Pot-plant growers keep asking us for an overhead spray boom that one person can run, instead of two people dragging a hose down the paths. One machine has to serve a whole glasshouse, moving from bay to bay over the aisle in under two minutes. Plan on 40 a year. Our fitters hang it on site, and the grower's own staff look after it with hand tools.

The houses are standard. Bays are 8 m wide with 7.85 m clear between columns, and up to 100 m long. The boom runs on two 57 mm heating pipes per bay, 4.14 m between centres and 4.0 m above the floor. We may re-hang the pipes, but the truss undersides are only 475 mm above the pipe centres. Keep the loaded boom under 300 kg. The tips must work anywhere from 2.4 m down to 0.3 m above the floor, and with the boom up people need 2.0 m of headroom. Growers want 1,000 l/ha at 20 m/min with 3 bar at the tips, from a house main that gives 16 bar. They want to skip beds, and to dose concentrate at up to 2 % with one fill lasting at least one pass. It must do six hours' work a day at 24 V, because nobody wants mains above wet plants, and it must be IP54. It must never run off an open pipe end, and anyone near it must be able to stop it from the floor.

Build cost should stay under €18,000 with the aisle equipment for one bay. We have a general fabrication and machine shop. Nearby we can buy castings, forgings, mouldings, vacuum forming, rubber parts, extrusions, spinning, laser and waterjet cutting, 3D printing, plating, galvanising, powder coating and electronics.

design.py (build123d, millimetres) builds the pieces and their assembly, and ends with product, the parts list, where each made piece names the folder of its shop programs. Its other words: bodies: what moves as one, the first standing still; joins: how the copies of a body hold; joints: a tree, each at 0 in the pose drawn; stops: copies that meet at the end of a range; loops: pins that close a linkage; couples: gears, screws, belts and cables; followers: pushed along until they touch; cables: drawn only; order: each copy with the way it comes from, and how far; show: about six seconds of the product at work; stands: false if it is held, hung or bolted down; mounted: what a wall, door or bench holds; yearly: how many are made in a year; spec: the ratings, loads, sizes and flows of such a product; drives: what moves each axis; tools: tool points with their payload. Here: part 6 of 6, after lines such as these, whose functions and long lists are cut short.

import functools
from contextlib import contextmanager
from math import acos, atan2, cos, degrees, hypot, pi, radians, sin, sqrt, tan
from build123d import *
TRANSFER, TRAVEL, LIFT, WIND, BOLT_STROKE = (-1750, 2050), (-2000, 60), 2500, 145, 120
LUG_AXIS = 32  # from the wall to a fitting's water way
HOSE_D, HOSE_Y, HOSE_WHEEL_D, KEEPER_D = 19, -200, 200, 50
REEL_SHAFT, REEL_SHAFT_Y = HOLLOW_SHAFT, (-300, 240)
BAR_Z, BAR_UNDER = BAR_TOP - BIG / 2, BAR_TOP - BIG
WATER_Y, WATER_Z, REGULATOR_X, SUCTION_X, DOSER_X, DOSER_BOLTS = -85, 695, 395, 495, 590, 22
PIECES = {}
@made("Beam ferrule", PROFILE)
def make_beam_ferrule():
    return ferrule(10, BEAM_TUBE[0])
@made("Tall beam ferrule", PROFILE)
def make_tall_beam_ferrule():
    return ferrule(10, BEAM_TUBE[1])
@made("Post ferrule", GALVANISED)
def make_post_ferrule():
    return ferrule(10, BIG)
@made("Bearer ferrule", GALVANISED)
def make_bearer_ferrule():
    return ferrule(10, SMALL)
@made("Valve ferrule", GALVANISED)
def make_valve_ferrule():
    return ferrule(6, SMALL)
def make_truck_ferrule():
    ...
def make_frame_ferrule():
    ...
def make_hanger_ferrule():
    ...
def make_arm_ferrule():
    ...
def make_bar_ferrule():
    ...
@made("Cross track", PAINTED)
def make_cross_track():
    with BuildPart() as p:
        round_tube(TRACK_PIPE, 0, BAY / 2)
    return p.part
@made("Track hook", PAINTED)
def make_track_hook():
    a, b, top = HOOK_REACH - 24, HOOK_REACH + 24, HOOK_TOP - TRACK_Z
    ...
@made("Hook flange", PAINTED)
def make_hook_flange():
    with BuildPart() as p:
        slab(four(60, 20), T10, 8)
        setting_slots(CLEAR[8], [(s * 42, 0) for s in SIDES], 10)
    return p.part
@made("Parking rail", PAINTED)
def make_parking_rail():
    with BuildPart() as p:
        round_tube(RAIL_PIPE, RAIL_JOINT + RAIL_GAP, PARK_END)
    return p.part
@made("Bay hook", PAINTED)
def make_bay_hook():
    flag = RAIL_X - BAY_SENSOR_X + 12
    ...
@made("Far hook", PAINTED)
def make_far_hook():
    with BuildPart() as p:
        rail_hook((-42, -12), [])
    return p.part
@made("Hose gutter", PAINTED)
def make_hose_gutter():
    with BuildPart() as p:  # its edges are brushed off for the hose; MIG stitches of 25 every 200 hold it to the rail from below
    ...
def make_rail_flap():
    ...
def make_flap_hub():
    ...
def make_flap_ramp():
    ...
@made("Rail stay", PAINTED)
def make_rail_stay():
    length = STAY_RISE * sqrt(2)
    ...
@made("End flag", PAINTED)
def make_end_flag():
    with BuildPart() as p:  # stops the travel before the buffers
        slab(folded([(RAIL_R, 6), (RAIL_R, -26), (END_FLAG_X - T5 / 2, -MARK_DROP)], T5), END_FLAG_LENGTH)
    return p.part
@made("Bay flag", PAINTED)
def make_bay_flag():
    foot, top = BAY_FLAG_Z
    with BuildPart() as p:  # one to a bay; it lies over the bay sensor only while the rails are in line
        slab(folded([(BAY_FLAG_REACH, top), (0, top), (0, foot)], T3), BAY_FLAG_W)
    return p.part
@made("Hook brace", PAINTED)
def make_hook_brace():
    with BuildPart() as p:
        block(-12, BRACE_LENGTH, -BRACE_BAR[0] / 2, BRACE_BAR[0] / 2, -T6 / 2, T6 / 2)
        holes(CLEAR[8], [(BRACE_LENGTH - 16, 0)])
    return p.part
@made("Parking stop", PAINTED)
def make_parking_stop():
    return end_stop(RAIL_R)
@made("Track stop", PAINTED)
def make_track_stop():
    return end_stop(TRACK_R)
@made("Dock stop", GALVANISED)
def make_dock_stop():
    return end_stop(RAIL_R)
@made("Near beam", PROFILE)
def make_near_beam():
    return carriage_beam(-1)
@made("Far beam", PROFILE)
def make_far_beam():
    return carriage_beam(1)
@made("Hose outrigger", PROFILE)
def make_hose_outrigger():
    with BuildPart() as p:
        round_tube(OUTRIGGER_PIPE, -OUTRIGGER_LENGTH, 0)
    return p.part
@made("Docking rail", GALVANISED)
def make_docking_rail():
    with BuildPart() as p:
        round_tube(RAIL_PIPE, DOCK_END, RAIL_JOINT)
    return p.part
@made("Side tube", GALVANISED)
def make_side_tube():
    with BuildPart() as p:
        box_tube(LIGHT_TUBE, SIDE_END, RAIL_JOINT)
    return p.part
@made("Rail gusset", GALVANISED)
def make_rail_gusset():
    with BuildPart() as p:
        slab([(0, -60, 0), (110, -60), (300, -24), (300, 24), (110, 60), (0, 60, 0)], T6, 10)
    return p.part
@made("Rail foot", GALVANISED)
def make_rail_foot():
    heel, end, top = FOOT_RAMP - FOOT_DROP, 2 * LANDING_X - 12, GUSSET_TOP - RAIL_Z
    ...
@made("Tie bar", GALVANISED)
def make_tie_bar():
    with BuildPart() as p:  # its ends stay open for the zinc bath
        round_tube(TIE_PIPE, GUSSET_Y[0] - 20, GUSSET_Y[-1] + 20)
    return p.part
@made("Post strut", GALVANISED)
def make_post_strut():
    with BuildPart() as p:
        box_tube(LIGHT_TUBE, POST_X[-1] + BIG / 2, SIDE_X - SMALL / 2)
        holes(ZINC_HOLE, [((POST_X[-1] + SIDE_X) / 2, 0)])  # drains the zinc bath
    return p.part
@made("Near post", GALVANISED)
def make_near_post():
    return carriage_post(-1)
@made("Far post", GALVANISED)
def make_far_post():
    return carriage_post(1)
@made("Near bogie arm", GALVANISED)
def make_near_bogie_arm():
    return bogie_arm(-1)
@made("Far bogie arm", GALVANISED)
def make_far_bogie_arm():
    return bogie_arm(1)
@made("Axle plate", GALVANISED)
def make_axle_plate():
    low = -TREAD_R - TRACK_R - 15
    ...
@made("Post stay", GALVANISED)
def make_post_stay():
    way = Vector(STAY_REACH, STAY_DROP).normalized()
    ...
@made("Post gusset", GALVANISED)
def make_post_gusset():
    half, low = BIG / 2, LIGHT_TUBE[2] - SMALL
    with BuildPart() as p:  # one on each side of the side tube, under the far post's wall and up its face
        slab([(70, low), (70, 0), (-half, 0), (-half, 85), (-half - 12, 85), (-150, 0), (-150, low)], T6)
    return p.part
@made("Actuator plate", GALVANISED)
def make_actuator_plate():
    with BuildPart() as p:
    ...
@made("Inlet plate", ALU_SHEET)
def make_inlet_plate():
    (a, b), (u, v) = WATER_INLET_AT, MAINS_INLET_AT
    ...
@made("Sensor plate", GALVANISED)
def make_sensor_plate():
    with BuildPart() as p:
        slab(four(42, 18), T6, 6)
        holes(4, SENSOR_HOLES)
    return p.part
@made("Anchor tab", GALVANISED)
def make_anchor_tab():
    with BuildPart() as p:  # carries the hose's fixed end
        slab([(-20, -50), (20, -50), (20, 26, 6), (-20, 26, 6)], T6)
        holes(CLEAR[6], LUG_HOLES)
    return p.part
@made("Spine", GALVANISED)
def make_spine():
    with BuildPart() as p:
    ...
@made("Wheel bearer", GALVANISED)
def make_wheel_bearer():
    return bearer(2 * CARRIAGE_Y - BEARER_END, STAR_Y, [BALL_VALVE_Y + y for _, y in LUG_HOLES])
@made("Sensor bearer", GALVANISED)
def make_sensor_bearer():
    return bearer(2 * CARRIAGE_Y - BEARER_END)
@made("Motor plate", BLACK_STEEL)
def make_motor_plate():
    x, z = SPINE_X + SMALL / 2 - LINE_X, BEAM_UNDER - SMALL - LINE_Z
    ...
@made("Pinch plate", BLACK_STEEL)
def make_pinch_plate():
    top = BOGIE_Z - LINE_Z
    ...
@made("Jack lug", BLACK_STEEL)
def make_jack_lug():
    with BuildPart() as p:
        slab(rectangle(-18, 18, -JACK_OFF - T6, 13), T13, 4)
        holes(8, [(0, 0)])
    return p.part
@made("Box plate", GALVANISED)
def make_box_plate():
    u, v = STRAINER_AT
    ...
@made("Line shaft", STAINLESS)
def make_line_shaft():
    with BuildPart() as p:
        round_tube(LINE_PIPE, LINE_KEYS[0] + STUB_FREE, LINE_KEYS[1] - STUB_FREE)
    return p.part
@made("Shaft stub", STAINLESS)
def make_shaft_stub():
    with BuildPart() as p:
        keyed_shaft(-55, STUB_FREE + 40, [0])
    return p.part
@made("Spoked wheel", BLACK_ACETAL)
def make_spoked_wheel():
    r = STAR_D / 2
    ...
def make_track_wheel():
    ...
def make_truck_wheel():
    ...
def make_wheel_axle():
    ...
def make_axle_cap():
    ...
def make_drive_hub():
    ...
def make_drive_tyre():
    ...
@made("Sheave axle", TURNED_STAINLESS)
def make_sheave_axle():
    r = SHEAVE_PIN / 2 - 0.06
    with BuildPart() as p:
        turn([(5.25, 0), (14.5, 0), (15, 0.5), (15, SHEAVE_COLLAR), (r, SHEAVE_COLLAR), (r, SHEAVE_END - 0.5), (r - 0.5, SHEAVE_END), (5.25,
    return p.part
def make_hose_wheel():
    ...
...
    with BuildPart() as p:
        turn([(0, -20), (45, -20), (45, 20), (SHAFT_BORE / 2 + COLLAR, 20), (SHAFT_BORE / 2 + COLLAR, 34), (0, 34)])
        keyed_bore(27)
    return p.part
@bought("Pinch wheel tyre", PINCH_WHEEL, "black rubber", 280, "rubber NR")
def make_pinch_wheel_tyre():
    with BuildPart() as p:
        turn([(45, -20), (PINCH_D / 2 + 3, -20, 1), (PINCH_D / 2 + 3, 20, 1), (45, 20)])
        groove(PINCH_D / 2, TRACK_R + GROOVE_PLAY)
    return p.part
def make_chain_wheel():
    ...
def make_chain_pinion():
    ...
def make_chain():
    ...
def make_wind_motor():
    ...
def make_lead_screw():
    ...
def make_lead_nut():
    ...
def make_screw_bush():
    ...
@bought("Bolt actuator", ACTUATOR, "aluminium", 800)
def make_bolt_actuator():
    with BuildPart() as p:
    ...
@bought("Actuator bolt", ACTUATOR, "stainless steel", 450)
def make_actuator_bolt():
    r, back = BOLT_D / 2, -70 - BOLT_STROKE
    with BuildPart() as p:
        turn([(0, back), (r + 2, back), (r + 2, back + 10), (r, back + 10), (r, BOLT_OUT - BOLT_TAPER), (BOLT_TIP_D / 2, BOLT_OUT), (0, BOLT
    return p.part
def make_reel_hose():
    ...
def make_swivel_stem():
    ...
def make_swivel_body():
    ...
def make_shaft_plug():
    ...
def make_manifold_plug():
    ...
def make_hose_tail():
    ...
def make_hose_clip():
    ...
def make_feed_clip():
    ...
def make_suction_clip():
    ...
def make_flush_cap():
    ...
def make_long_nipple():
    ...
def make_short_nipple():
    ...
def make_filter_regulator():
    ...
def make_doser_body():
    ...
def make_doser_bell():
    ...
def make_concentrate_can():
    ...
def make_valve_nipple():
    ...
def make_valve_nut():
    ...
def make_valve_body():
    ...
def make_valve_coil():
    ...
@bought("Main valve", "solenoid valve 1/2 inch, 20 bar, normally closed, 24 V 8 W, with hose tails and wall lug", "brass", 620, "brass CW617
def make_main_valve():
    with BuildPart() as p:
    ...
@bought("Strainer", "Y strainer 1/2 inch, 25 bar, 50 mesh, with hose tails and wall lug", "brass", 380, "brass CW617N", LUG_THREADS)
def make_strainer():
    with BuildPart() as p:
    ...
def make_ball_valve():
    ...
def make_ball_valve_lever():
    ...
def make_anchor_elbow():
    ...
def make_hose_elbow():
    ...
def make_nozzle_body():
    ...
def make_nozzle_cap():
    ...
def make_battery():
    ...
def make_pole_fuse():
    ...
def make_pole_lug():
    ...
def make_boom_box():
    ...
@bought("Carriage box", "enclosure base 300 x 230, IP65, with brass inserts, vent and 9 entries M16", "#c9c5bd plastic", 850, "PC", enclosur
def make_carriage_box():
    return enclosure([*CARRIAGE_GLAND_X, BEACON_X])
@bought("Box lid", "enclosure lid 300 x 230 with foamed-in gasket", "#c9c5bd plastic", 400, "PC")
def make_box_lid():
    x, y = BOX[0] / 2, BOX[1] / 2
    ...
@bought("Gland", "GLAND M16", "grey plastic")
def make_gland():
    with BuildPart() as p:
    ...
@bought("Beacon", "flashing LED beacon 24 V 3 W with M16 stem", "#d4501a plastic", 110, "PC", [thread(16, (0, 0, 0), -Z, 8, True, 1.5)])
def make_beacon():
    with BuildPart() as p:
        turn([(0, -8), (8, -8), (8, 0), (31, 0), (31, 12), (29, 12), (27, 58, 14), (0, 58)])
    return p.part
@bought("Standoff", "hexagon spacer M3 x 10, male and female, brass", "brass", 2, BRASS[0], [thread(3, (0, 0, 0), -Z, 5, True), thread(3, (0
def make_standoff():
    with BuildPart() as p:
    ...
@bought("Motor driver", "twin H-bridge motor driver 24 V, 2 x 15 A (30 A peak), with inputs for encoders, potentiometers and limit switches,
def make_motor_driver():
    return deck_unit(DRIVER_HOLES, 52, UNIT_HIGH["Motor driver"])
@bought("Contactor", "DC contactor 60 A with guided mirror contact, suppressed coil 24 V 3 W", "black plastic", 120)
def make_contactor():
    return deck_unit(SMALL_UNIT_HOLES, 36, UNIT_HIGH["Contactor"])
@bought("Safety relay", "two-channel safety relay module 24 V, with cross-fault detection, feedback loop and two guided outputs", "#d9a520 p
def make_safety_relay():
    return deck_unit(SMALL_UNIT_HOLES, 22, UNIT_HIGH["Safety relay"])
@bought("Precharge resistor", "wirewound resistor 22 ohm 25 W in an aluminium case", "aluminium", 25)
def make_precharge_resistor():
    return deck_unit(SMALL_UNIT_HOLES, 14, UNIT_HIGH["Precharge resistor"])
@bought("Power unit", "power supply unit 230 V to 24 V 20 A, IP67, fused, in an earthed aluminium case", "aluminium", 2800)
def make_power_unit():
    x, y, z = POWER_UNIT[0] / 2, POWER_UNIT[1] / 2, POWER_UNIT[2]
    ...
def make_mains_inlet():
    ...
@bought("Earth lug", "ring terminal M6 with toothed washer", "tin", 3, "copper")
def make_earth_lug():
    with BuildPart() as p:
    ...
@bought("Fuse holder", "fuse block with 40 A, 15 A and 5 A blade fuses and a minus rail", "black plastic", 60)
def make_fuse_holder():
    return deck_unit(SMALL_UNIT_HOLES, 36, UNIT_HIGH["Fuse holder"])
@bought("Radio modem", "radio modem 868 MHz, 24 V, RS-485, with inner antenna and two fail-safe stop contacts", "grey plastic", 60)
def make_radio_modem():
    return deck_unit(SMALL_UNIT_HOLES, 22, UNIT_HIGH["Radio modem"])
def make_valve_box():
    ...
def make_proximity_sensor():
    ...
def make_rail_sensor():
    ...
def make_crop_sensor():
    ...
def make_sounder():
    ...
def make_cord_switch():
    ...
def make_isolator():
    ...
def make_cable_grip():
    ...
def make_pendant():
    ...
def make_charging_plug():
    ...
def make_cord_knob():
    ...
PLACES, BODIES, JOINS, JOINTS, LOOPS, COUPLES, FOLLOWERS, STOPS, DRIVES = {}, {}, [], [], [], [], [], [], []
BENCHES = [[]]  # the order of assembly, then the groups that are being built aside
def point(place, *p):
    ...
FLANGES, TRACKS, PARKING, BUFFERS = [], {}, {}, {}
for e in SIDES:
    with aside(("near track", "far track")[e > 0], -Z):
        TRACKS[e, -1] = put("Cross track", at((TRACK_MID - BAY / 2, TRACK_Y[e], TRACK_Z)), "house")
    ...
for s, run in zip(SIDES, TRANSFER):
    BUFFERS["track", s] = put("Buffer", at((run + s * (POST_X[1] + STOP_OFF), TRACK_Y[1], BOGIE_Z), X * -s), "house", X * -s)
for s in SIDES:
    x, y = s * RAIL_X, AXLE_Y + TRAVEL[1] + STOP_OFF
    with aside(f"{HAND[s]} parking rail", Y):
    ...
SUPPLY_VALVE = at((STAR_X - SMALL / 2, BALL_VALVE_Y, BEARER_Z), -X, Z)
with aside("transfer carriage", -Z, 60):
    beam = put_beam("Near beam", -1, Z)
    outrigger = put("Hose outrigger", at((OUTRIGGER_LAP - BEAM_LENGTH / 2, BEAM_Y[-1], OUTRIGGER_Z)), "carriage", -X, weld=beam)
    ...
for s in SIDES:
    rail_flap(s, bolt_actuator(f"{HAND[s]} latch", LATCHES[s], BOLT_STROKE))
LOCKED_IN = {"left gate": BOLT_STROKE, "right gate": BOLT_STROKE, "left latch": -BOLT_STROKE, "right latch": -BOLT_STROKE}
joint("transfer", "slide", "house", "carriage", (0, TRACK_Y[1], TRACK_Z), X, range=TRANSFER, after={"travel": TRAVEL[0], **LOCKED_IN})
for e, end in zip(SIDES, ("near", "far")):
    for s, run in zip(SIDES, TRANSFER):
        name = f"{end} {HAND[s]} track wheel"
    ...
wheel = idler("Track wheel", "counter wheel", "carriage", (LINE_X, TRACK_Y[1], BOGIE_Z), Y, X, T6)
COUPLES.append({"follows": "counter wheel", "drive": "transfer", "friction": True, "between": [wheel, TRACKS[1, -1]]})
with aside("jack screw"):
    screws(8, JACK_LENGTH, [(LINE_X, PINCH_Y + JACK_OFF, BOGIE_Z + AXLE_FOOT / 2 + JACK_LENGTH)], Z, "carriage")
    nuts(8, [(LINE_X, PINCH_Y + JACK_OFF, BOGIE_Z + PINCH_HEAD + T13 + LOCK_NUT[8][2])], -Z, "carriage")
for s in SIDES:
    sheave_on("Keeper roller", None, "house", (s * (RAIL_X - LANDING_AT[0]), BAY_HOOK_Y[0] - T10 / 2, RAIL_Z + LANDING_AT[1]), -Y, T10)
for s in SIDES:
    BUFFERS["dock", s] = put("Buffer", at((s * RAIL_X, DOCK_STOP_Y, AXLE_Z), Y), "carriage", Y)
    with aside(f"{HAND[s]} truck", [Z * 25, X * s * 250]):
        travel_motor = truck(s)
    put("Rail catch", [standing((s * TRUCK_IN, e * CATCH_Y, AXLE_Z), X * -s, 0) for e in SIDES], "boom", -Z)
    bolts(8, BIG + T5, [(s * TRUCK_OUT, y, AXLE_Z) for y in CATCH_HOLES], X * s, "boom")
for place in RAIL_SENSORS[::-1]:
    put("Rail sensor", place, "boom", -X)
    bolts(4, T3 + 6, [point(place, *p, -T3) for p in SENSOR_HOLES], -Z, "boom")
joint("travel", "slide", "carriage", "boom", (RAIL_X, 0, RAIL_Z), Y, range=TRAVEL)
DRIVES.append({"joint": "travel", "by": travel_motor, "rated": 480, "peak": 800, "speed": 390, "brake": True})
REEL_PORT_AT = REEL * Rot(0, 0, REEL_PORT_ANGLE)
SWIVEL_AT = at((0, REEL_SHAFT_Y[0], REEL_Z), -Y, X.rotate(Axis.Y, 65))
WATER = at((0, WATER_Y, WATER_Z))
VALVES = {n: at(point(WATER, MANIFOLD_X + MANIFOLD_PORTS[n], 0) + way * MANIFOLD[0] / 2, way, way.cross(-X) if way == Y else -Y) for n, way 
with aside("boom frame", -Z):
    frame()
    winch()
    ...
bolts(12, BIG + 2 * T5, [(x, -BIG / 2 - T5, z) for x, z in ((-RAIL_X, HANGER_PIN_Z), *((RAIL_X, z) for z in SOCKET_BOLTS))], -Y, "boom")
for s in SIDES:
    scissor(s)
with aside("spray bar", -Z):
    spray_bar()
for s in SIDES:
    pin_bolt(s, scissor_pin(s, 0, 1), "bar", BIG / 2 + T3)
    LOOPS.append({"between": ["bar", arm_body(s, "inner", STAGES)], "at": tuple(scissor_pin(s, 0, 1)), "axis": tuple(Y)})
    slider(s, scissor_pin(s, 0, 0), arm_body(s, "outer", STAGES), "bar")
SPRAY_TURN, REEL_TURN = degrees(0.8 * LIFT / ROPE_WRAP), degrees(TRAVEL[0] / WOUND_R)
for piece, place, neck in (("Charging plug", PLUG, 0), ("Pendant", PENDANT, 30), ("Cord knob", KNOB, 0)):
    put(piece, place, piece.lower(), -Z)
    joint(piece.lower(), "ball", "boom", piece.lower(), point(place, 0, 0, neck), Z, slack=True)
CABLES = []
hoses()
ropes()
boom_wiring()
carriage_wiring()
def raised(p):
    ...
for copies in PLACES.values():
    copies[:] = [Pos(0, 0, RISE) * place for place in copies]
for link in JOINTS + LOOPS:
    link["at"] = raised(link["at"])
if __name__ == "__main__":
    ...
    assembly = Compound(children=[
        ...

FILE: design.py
        *[place * make_wheel_finger() for place in PLACES["Wheel finger"]],  # Wheel finger
        *[place * make_ball_valve() for place in PLACES["Ball valve"]],  # Ball valve
        *[place * make_ball_valve_lever() for place in PLACES["Ball valve lever"]],  # Ball valve lever
        *[place * make_screw(6, 50) for place in PLACES["Screw M6x50 with thread lock"]],  # Screw M6x50 with thread lock
        *[place * make_anchor_elbow() for place in PLACES["Anchor elbow"]],  # Anchor elbow
        *[place * make_mains_inlet() for place in PLACES["Mains inlet"]],  # Mains inlet
        *[place * make_screw(6, 20) for place in PLACES["Screw M6x20"]],  # Screw M6x20
        *[place * make_proximity_sensor() for place in PLACES["Proximity sensor"]],  # Proximity sensor
        *[place * make_screw(4, 12) for place in PLACES["Screw M4x12 with thread lock"]],  # Screw M4x12 with thread lock
        *[place * make_arm_sleeve() for place in PLACES["Arm sleeve"]],  # Arm sleeve
        *[place * make_rail_flap() for place in PLACES["Rail flap"]],  # Rail flap
        *[place * make_flap_hub() for place in PLACES["Flap hub"]],  # Flap hub
        *[place * make_flap_ramp() for place in PLACES["Flap ramp"]],  # Flap ramp
        *[place * make_arm_bush() for place in PLACES["Arm bush"]],  # Arm bush
        *[place * make_washer_m12() for place in PLACES["Washer M12"]],  # Washer M12
        *[place * make_screw(12, 80) for place in PLACES["Screw M12x80"]],  # Screw M12x80
        *[place * make_nut(12) for place in PLACES["Lock nut M12"]],  # Lock nut M12
        *[place * make_track_wheel() for place in PLACES["Track wheel"]],  # Track wheel
        *[place * make_bearing_outer_ring() for place in PLACES["Bearing outer ring"]],  # Bearing outer ring
        *[place * make_bearing_inner_ring() for place in PLACES["Bearing inner ring"]],  # Bearing inner ring
        *[place * make_circlip() for place in PLACES["Circlip"]],  # Circlip
        *[place * make_wheel_axle() for place in PLACES["Wheel axle"]],  # Wheel axle
        *[place * make_axle_cap() for place in PLACES["Axle cap"]],  # Axle cap
        *[place * make_screw(12, 100) for place in PLACES["Screw M12x100 with thread lock"]],  # Screw M12x100 with thread lock
        *[place * make_screw(12, 110) for place in PLACES["Screw M12x110"]],  # Screw M12x110
        *[place * make_screw(8, 35) for place in PLACES["Screw M8x35"]],  # Screw M8x35
        *[place * make_nut(8) for place in PLACES["Lock nut M8"]],  # Lock nut M8
        *[place * make_keeper_roller() for place in PLACES["Keeper roller"]],  # Keeper roller
        *[place * make_screw(10, 60) for place in PLACES["Screw M10x60"]],  # Screw M10x60
        *[place * make_truck_beam() for place in PLACES["Truck beam"]],  # Truck beam
        *[place * make_truck_ferrule() for place in PLACES["Truck ferrule"]],  # Truck ferrule
        *[place * make_axle_cheek() for place in PLACES["Axle cheek"]],  # Axle cheek
        *[place * make_cheek_spacer() for place in PLACES["Cheek spacer"]],  # Cheek spacer
        *[place * make_bearing_cheek() for place in PLACES["Bearing cheek"]],  # Bearing cheek
        *[place * make_motor_cheek() for place in PLACES["Motor cheek"]],  # Motor cheek
        *[place * make_left_hanger() for place in PLACES["Left hanger"]],  # Left hanger
        *[place * make_hanger_knee() for place in PLACES["Hanger knee"]],  # Hanger knee
        *[place * make_hanger_lug() for place in PLACES["Hanger lug"]],  # Hanger lug
        *[place * make_guide_arm() for place in PLACES["Guide arm"]],  # Guide arm
        *[place * make_guide_shelf() for place in PLACES["Guide shelf"]],  # Guide shelf
        *[place * make_hose_wheel() for place in PLACES["Hose wheel"]],  # Hose wheel
        *[place * make_screw(10, 55) for place in PLACES["Screw M10x55"]],  # Screw M10x55
        *[place * make_travel_gearmotor() for place in PLACES["Travel gearmotor"]],  # Travel gearmotor
        *[place * make_travel_gearmotor_output() for place in PLACES["Travel gearmotor output"]],  # Travel gearmotor output
        *[place * make_drive_axle() for place in PLACES["Drive axle"]],  # Drive axle
        *[place * make_small_key() for place in PLACES["Small key"]],  # Small key
        *[place * make_drive_hub() for place in PLACES["Drive hub"]],  # Drive hub
        *[place * make_drive_tyre() for place in PLACES["Drive tyre"]],  # Drive tyre
        *[place * make_screw(10, 16) for place in PLACES["Screw M10x16 with thread lock"]],  # Screw M10x16 with thread lock
        *[place * make_truck_wheel() for place in PLACES["Truck wheel"]],  # Truck wheel
        *[place * make_screw(12, 160) for place in PLACES["Screw M12x160"]],  # Screw M12x160
        *[place * make_rail_catch() for place in PLACES["Rail catch"]],  # Rail catch
        *[place * make_screw(8, 70) for place in PLACES["Screw M8x70"]],  # Screw M8x70
        *[place * make_right_hanger() for place in PLACES["Right hanger"]],  # Right hanger
        *[place * make_hanger_cheek() for place in PLACES["Hanger cheek"]],  # Hanger cheek
        *[place * make_sensor_arm() for place in PLACES["Sensor arm"]],  # Sensor arm
        *[place * make_rail_sensor() for place in PLACES["Rail sensor"]],  # Rail sensor
        *[place * make_screw(4, 16) for place in PLACES["Screw M4x16"]],  # Screw M4x16
        *[place * make_nut(4) for place in PLACES["Lock nut M4"]],  # Lock nut M4
        *[place * make_frame_side() for place in PLACES["Frame side"]],  # Frame side
        *[place * make_frame_end() for place in PLACES["Frame end"]],  # Frame end
        *[place * make_cross_member() for place in PLACES["Cross member"]],  # Cross member
        *[place * make_reel_bearer() for place in PLACES["Reel bearer"]],  # Reel bearer
        *[place * make_pivot_shelf() for place in PLACES["Pivot shelf"]],  # Pivot shelf
        *[place * make_upper_slot_plate() for place in PLACES["Upper slot plate"]],  # Upper slot plate
        *[place * make_sheave_bracket() for place in PLACES["Sheave bracket"]],  # Sheave bracket
        *[place * make_rope_guard() for place in PLACES["Rope guard"]],  # Rope guard
        *[place * make_fairlead_ring() for place in PLACES["Fairlead ring"]],  # Fairlead ring
        *[place * make_wheel_bracket() for place in PLACES["Wheel bracket"]],  # Wheel bracket
        *[place * make_winch_motor_plate() for place in PLACES["Winch motor plate"]],  # Winch motor plate
        *[place * make_winch_bearing_plate() for place in PLACES["Winch bearing plate"]],  # Winch bearing plate
        *[place * make_reel_shield() for place in PLACES["Reel shield"]],  # Reel shield
        *[place * make_battery_tray() for place in PLACES["Battery tray"]],  # Battery tray
        *[place * make_box_shelf() for place in PLACES["Box shelf"]],  # Box shelf
        *[place * make_hanging_tab() for place in PLACES["Hanging tab"]],  # Hanging tab
        *[place * make_hanger_socket() for place in PLACES["Hanger socket"]],  # Hanger socket
        *[place * make_saddle_gusset() for place in PLACES["Saddle gusset"]],  # Saddle gusset
        *[place * make_trestle_leg() for place in PLACES["Trestle leg"]],  # Trestle leg
        *[place * make_trestle_head() for place in PLACES["Trestle head"]],  # Trestle head
        *[place * make_hanger_ferrule() for place in PLACES["Hanger ferrule"]],  # Hanger ferrule
        *[place * make_frame_ferrule() for place in PLACES["Frame ferrule"]],  # Frame ferrule
        *[place * make_hose_eye() for place in PLACES["Hose eye"]],  # Hose eye
        *[place * make_grommet() for place in PLACES["Grommet"]],  # Grommet
        *[place * make_guide_eye() for place in PLACES["Guide eye"]],  # Guide eye
        *[place * make_winch_shaft() for place in PLACES["Winch shaft"]],  # Winch shaft
        *[place * make_flat_key() for place in PLACES["Flat key"]],  # Flat key
        *[place * make_rope_drum() for place in PLACES["Rope drum"]],  # Rope drum
        *[place * make_lift_gearmotor() for place in PLACES["Lift gearmotor"]],  # Lift gearmotor
        *[place * make_lift_gearmotor_output() for place in PLACES["Lift gearmotor output"]],  # Lift gearmotor output
        *[place * make_screw(8, 20) for place in PLACES["Screw M8x20 with thread lock"]],  # Screw M8x20 with thread lock
        *[place * make_reel_bearing_housing() for place in PLACES["Reel bearing housing"]],  # Reel bearing housing
        *[place * make_reel_bearing_ring() for place in PLACES["Reel bearing ring"]],  # Reel bearing ring
        *[place * make_screw(14, 40) for place in PLACES["Screw M14x40"]],  # Screw M14x40
        *[place * make_nut(14) for place in PLACES["Lock nut M14"]],  # Lock nut M14
        *[place * make_rope_sheave() for place in PLACES["Rope sheave"]],  # Rope sheave
        *[place * make_cord_switch() for place in PLACES["Cord switch"]],  # Cord switch
        *[place * make_cable_grip() for place in PLACES["Cable grip"]],  # Cable grip
        *[place * make_isolator() for place in PLACES["Isolator"]],  # Isolator
        *[place * make_boom_box() for place in PLACES["Boom box"]],  # Boom box
        *[place * make_battery_pad() for place in PLACES["Battery pad"]],  # Battery pad
        *[place * make_battery() for place in PLACES["Battery"]],  # Battery
        *[place * make_battery_strap() for place in PLACES["Battery strap"]],  # Battery strap
        *[place * make_screw(6, 16) for place in PLACES["Screw M6x16"]],  # Screw M6x16
        *[place * make_pole_lug() for place in PLACES["Pole lug"]],  # Pole lug
        *[place * make_pole_fuse() for place in PLACES["Pole fuse"]],  # Pole fuse
        *[place * make_reel_shaft() for place in PLACES["Reel shaft"]],  # Reel shaft
        *[place * make_reel_barb() for place in PLACES["Reel barb"]],  # Reel barb
        *[place * make_reel_disc() for place in PLACES["Reel disc"]],  # Reel disc
        *[place * make_reel_hub() for place in PLACES["Reel hub"]],  # Reel hub
        *[place * make_reel_drum() for place in PLACES["Reel drum"]],  # Reel drum
        *[place * make_hose_clip() for place in PLACES["Hose clip"]],  # Hose clip
        *[place * make_reel_hose() for place in PLACES["Reel hose"]],  # Reel hose
        *[place * make_tie_rod() for place in PLACES["Tie rod"]],  # Tie rod
        *[place * make_front_upright() for place in PLACES["Front upright"]],  # Front upright
        *[place * make_rear_upright() for place in PLACES["Rear upright"]],  # Rear upright
        *[place * make_pinion_shaft() for place in PLACES["Pinion shaft"]],  # Pinion shaft
        *[place * make_reel_gearmotor() for place in PLACES["Reel gearmotor"]],  # Reel gearmotor
        *[place * make_reel_gearmotor_output() for place in PLACES["Reel gearmotor output"]],  # Reel gearmotor output
        *[place * make_washer_m6() for place in PLACES["Washer M6"]],  # Washer M6
        *[place * make_chain_pinion() for place in PLACES["Chain pinion"]],  # Chain pinion
        *[place * make_chain_wheel() for place in PLACES["Chain wheel"]],  # Chain wheel
        *[place * make_chain() for place in PLACES["Chain"]],  # Chain
        *[place * make_swivel_stem() for place in PLACES["Swivel stem"]],  # Swivel stem
        *[place * make_swivel_body() for place in PLACES["Swivel body"]],  # Swivel body
        *[place * make_guard_cap() for place in PLACES["Guard cap"]],  # Guard cap
        *[place * make_chain_guard() for place in PLACES["Chain guard"]],  # Chain guard
        *[place * make_washer_m4() for place in PLACES["Washer M4"]],  # Washer M4
        *[place * make_screw(4, 8) for place in PLACES["Screw M4x8"]],  # Screw M4x8
        *[place * make_shaft_plug() for place in PLACES["Shaft plug"]],  # Shaft plug
        *[place * make_guide_plate() for place in PLACES["Guide plate"]],  # Guide plate
        *[place * make_eye_ring() for place in PLACES["Eye ring"]],  # Eye ring
        *[place * make_sensor_shelf() for place in PLACES["Sensor shelf"]],  # Sensor shelf
        *[place * make_guide_sleeve() for place in PLACES["Guide sleeve"]],  # Guide sleeve
        *[place * make_guide_bush() for place in PLACES["Guide bush"]],  # Guide bush
        *[place * make_screw(4, 20) for place in PLACES["Screw M4x20"]],  # Screw M4x20
        *[place * make_guide_rod() for place in PLACES["Guide rod"]],  # Guide rod
        *[place * make_stop_tube() for place in PLACES["Stop tube"]],  # Stop tube
        *[place * make_screw_bush() for place in PLACES["Screw bush"]],  # Screw bush
        *[place * make_wind_motor() for place in PLACES["Wind motor"]],  # Wind motor
        *[place * make_lead_screw() for place in PLACES["Lead screw"]],  # Lead screw
        *[place * make_lead_nut() for place in PLACES["Lead nut"]],  # Lead nut
        *[place * make_screw(5, 20) for place in PLACES["Screw M5x20"]],  # Screw M5x20
        *[place * make_nut(5) for place in PLACES["Lock nut M5"]],  # Lock nut M5
        *[place * make_screw(4, 16) for place in PLACES["Screw M4x16 with thread lock"]],  # Screw M4x16 with thread lock
        *[place * make_screw(8, 55) for place in PLACES["Screw M8x55"]],  # Screw M8x55
        *[place * make_head_shaft() for place in PLACES["Head shaft"]],  # Head shaft
        *[place * make_head_arm() for place in PLACES["Head arm"]],  # Head arm
        *[place * make_arm_ferrule() for place in PLACES["Arm ferrule"]],  # Arm ferrule
        *[place * make_head_brace() for place in PLACES["Head brace"]],  # Head brace
        *[place * make_pivot_block() for place in PLACES["Pivot block"]],  # Pivot block
        *[place * make_washer_m8() for place in PLACES["Washer M8"]],  # Washer M8
        *[place * make_screw(8, 110) for place in PLACES["Screw M8x110"]],  # Screw M8x110
        *[place * make_inner_arm() for place in PLACES["Inner arm"]],  # Inner arm
        *[place * make_roller_spacer() for place in PLACES["Roller spacer"]],  # Roller spacer
        *[place * make_roller_sleeve() for place in PLACES["Roller sleeve"]],  # Roller sleeve
        *[place * make_slot_roller() for place in PLACES["Slot roller"]],  # Slot roller
        *[place * make_screw(12, 150) for place in PLACES["Screw M12x150"]],  # Screw M12x150
        *[place * make_outer_arm() for place in PLACES["Outer arm"]],  # Outer arm
        *[place * make_bar_tube() for place in PLACES["Bar tube"]],  # Bar tube
        *[place * make_valve_plate() for place in PLACES["Valve plate"]],  # Valve plate
        *[place * make_manifold_holder() for place in PLACES["Manifold holder"]],  # Manifold holder
        *[place * make_centre_guard() for place in PLACES["Centre guard"]],  # Centre guard
        *[place * make_bar_eye() for place in PLACES["Bar eye"]],  # Bar eye
        *[place * make_can_holder() for place in PLACES["Can holder"]],  # Can holder
        *[place * make_can_ring() for place in PLACES["Can ring"]],  # Can ring
        *[place * make_slot_tab() for place in PLACES["Slot tab"]],  # Slot tab
        *[place * make_lower_slot_plate() for place in PLACES["Lower slot plate"]],  # Lower slot plate
        *[place * make_pivot_lug() for place in PLACES["Pivot lug"]],  # Pivot lug
        *[place * make_rope_lug() for place in PLACES["Rope lug"]],  # Rope lug
        *[place * make_bar_tip() for place in PLACES["Bar tip"]],  # Bar tip
        *[place * make_pipe_stem() for place in PLACES["Pipe stem"]],  # Pipe stem
        *[place * make_bar_end_plate() for place in PLACES["Bar end plate"]],  # Bar end plate
        *[place * make_edge_pipe() for place in PLACES["Edge pipe"]],  # Edge pipe
        *[place * make_end_barb() for place in PLACES["End barb"]],  # End barb
        *[place * make_cord_arm() for place in PLACES["Cord arm"]],  # Cord arm
        *[place * make_switch_tab() for place in PLACES["Switch tab"]],  # Switch tab
        *[place * make_nozzle_body() for place in PLACES["Nozzle body"]],  # Nozzle body
        *[place * make_nozzle_cap() for place in PLACES["Nozzle cap"]],  # Nozzle cap
        *[place * make_flush_cap() for place in PLACES["Flush cap"]],  # Flush cap
        *[place * make_rope_fork() for place in PLACES["Rope fork"]],  # Rope fork
        *[place * make_screw(6, 25) for place in PLACES["Screw M6x25"]],  # Screw M6x25
        *[place * make_pipe_clip() for place in PLACES["Pipe clip"]],  # Pipe clip
        *[place * make_front_centre_pipe() for place in PLACES["Front centre pipe"]],  # Front centre pipe
        *[place * make_inlet_barb() for place in PLACES["Inlet barb"]],  # Inlet barb
        *[place * make_rear_centre_pipe() for place in PLACES["Rear centre pipe"]],  # Rear centre pipe
        *[place * make_front_wing_pipe() for place in PLACES["Front wing pipe"]],  # Front wing pipe
        *[place * make_rear_wing_pipe() for place in PLACES["Rear wing pipe"]],  # Rear wing pipe
        *[place * make_screw(8, 50) for place in PLACES["Screw M8x50 with thread lock"]],  # Screw M8x50 with thread lock
        *[place * make_bar_ferrule() for place in PLACES["Bar ferrule"]],  # Bar ferrule
        *[place * make_doser_body() for place in PLACES["Doser body"]],  # Doser body
        *[place * make_doser_bell() for place in PLACES["Doser bell"]],  # Doser bell
        *[place * make_long_nipple() for place in PLACES["Long nipple"]],  # Long nipple
        *[place * make_filter_regulator() for place in PLACES["Filter regulator"]],  # Filter regulator
        *[place * make_short_nipple() for place in PLACES["Short nipple"]],  # Short nipple
        *[place * make_manifold() for place in PLACES["Manifold"]],  # Manifold
        *[place * make_manifold_plug() for place in PLACES["Manifold plug"]],  # Manifold plug
        *[place * make_valve_nipple() for place in PLACES["Valve nipple"]],  # Valve nipple
        *[place * make_valve_body() for place in PLACES["Valve body"]],  # Valve body
        *[place * make_valve_nut() for place in PLACES["Valve nut"]],  # Valve nut
        *[place * make_valve_coil() for place in PLACES["Valve coil"]],  # Valve coil
        *[place * make_valve_box() for place in PLACES["Valve box"]],  # Valve box
        *[place * make_splitter() for place in PLACES["Splitter"]],  # Splitter
        *[place * make_hose_tail() for place in PLACES["Hose tail"]],  # Hose tail
        *[place * make_screw(6, 90) for place in PLACES["Screw M6x90"]],  # Screw M6x90
        *[place * make_hose_elbow() for place in PLACES["Hose elbow"]],  # Hose elbow
        *[place * make_screw(6, 65) for place in PLACES["Screw M6x65 with thread lock"]],  # Screw M6x65 with thread lock
        *[place * make_sounder() for place in PLACES["Sounder"]],  # Sounder
        *[place * make_screw(6, 65) for place in PLACES["Screw M6x65"]],  # Screw M6x65
        *[place * make_crop_sensor() for place in PLACES["Crop sensor"]],  # Crop sensor
        *[place * make_concentrate_can() for place in PLACES["Concentrate can"]],  # Concentrate can
        *[place * make_charging_plug() for place in PLACES["Charging plug"]],  # Charging plug
        *[place * make_pendant() for place in PLACES["Pendant"]],  # Pendant
        *[place * make_cord_knob() for place in PLACES["Cord knob"]],  # Cord knob
        *[place * make_suction_clip() for place in PLACES["Suction clip"]],  # Suction clip
        *[place * make_feed_clip() for place in PLACES["Feed clip"]],  # Feed clip
        *[place * make_tube_tie() for place in PLACES["Tube tie"]],  # Tube tie
        *[place * make_cross_tie() for place in PLACES["Cross tie"]],  # Cross tie
        *[place * make_rail_tie() for place in PLACES["Rail tie"]],  # Rail tie
        *[place * make_outrigger_tie() for place in PLACES["Outrigger tie"]],  # Outrigger tie
        *[place * make_beam_tie() for place in PLACES["Beam tie"]],  # Beam tie
        *[place * make_loom_tie() for place in PLACES["Loom tie"]],  # Loom tie
        *[place * make_spine_tie() for place in PLACES["Spine tie"]],  # Spine tie
    ])

product = {
    "name": "Greenhouse overhead spray boom with transfer carriage",
    "yearly": 40,
    "pieces": PIECES,
    "bodies": BODIES,
    "joins": JOINS,
    "joints": JOINTS,
    "stops": STOPS,
    "loops": LOOPS,
    "couples": COUPLES,
    "followers": FOLLOWERS,
    "drives": DRIVES,
    "tools": [{"on": "Bar tube-1", "at": raised((0, 0, BAR_UNDER)), "payload_kg": 12}],  # the liquid in the bar and in the can

    # Boom, power rail: two 12.8 V 50 Ah LiFePO4 batteries in series, 25.6 V, 50 A fuse on each plus pole, isolator, 40 A fuse, two contactors in series, 6 mm2 leads to three twin drivers.
    # Boom, logic rail: 24 V, 5 A fuse, to the controller board, which makes 5 V 1 A and feeds the safety relay. The charging plug has its own 15 A fuse.
    # Boom, charging: 28.8 V 10 A at that plug from a LiFePO4 wall charger, which is left out
    #   Driver 1: left and right travel motor, 9 A each, with brakes and encoders; one 8 mm cable up each hanger.
    #   Driver 2: lift motor, 9 A, with brake, encoder and limit switches; reel motor, 9 A, with encoder; an 8 mm cable each.
    #   Driver 3: both phases of the level wind's stepper, 2 A, and its encoder; the layer sensor plugs into the encoder's cap.
    #   Board outputs: four section valves, 0.33 A each, and the sounder, by the 14-core cable down the left scissor to the valve box.
    #   Board inputs: two rail sensors, on one cable down the right hanger. One corrects the travel at each hook, the other stops it at the end flag.
    #   Board bus, RS-485: drivers, radio modem, pendant (7 mm cable) and crop sensor (by the valve box).
    #   Stop: both channels of the safety relay run through the pendant's button, the hanging cord's switch, the switch of the trip cord along the bar (four cores of
    #   its cable) and the modem, whose contacts the operator's hand transmitter opens. The relay drops both contactors, and resets only if their mirror contacts have closed.
    #   The board closes the second contactor once the resistor across it has charged the drivers.
    # Carriage, power rail: 230 V 2.5 A from the house's trailing cable at the inlet, behind a 30 mA residual-current device at the house end, earthed to the spine; power unit 24 V 20 A, fuse, two contactors, three twin drivers.
    #   Driver 1: transfer motor, 10 A, with brake and encoder; it creeps with the brake lifted while the latches go in.
    #   Driver 2: both latches. Driver 3: both gates. 1 A each; 8 cores carry motor, potentiometer and limit switches.
    #   The latches are drawn only while the dock sensor sees the front wheel, and the gates open only while the bay sensor sees its flag.
    #   The carriage moves only when the gates report shut and the latches drawn, and the boom only when the latches report shot and the gates open.
    #   Logic rail as on the boom. Board outputs: main valve, beacon, contactor. Board inputs: bay sensor, dock sensor, which also zeroes the travel.
    #   The boom commands the carriage by radio. The modem's two contacts are the channels of the carriage's safety relay; they open on a stop or a lost link.
    "cables": CABLES,
    "order": BENCHES[0],
    "show": [
        {"move": {"winch": SPRAY_TURN}, "seconds": 1.4},
        {"move": {"winch": 0, "travel": TRAVEL[0], "reel": REEL_TURN, "level wind": HOSE_D * REEL_TURN / 360}, "seconds": 2.9},  # the bar rises on the run back
        {"move": LOCKED_IN, "seconds": 0.5},
        {"move": {"transfer": TRANSFER[1]}, "seconds": 1.6},
    ],
    "stands": False,
    "mounted": FLANGES,
    "spec": {
        "grams": 505000,
        "volts": 24,
        "watts": 130,
        "ip": 54,
        "run_hours": 6,
        "loads": [{"in": "Manifold-1", "bar": 6}, {"in": "Front centre pipe-1", "bar": 6}, {"in": "Reel shaft-1", "bar": 16}],
        "flows": [
            {"of": "water", "bar": 16, "in": raised(point(SUPPLY_VALVE, 0, 60, LUG_AXIS)), "out": raised(point(SUPPLY_VALVE, 0, -60, LUG_AXIS)),
             "open": {"supply valve": 0}, "shut": {"supply valve": 90}, "bore": 8},
            {"of": "water", "bar": 16, "in": raised(point(SWIVEL_AT, 80, 0, 40)), "out": raised(point(REEL_PORT_AT, REEL_SHAFT[0] / 2 + 28, 0)), "bore": 6},
            {"of": "water", "bar": 6, "in": raised(point(WATER, REGULATOR_X - 50, 0)), "out": raised(point(VALVES["centre"], 0, 0, 88)), "bore": 6},
        ],
    },
}
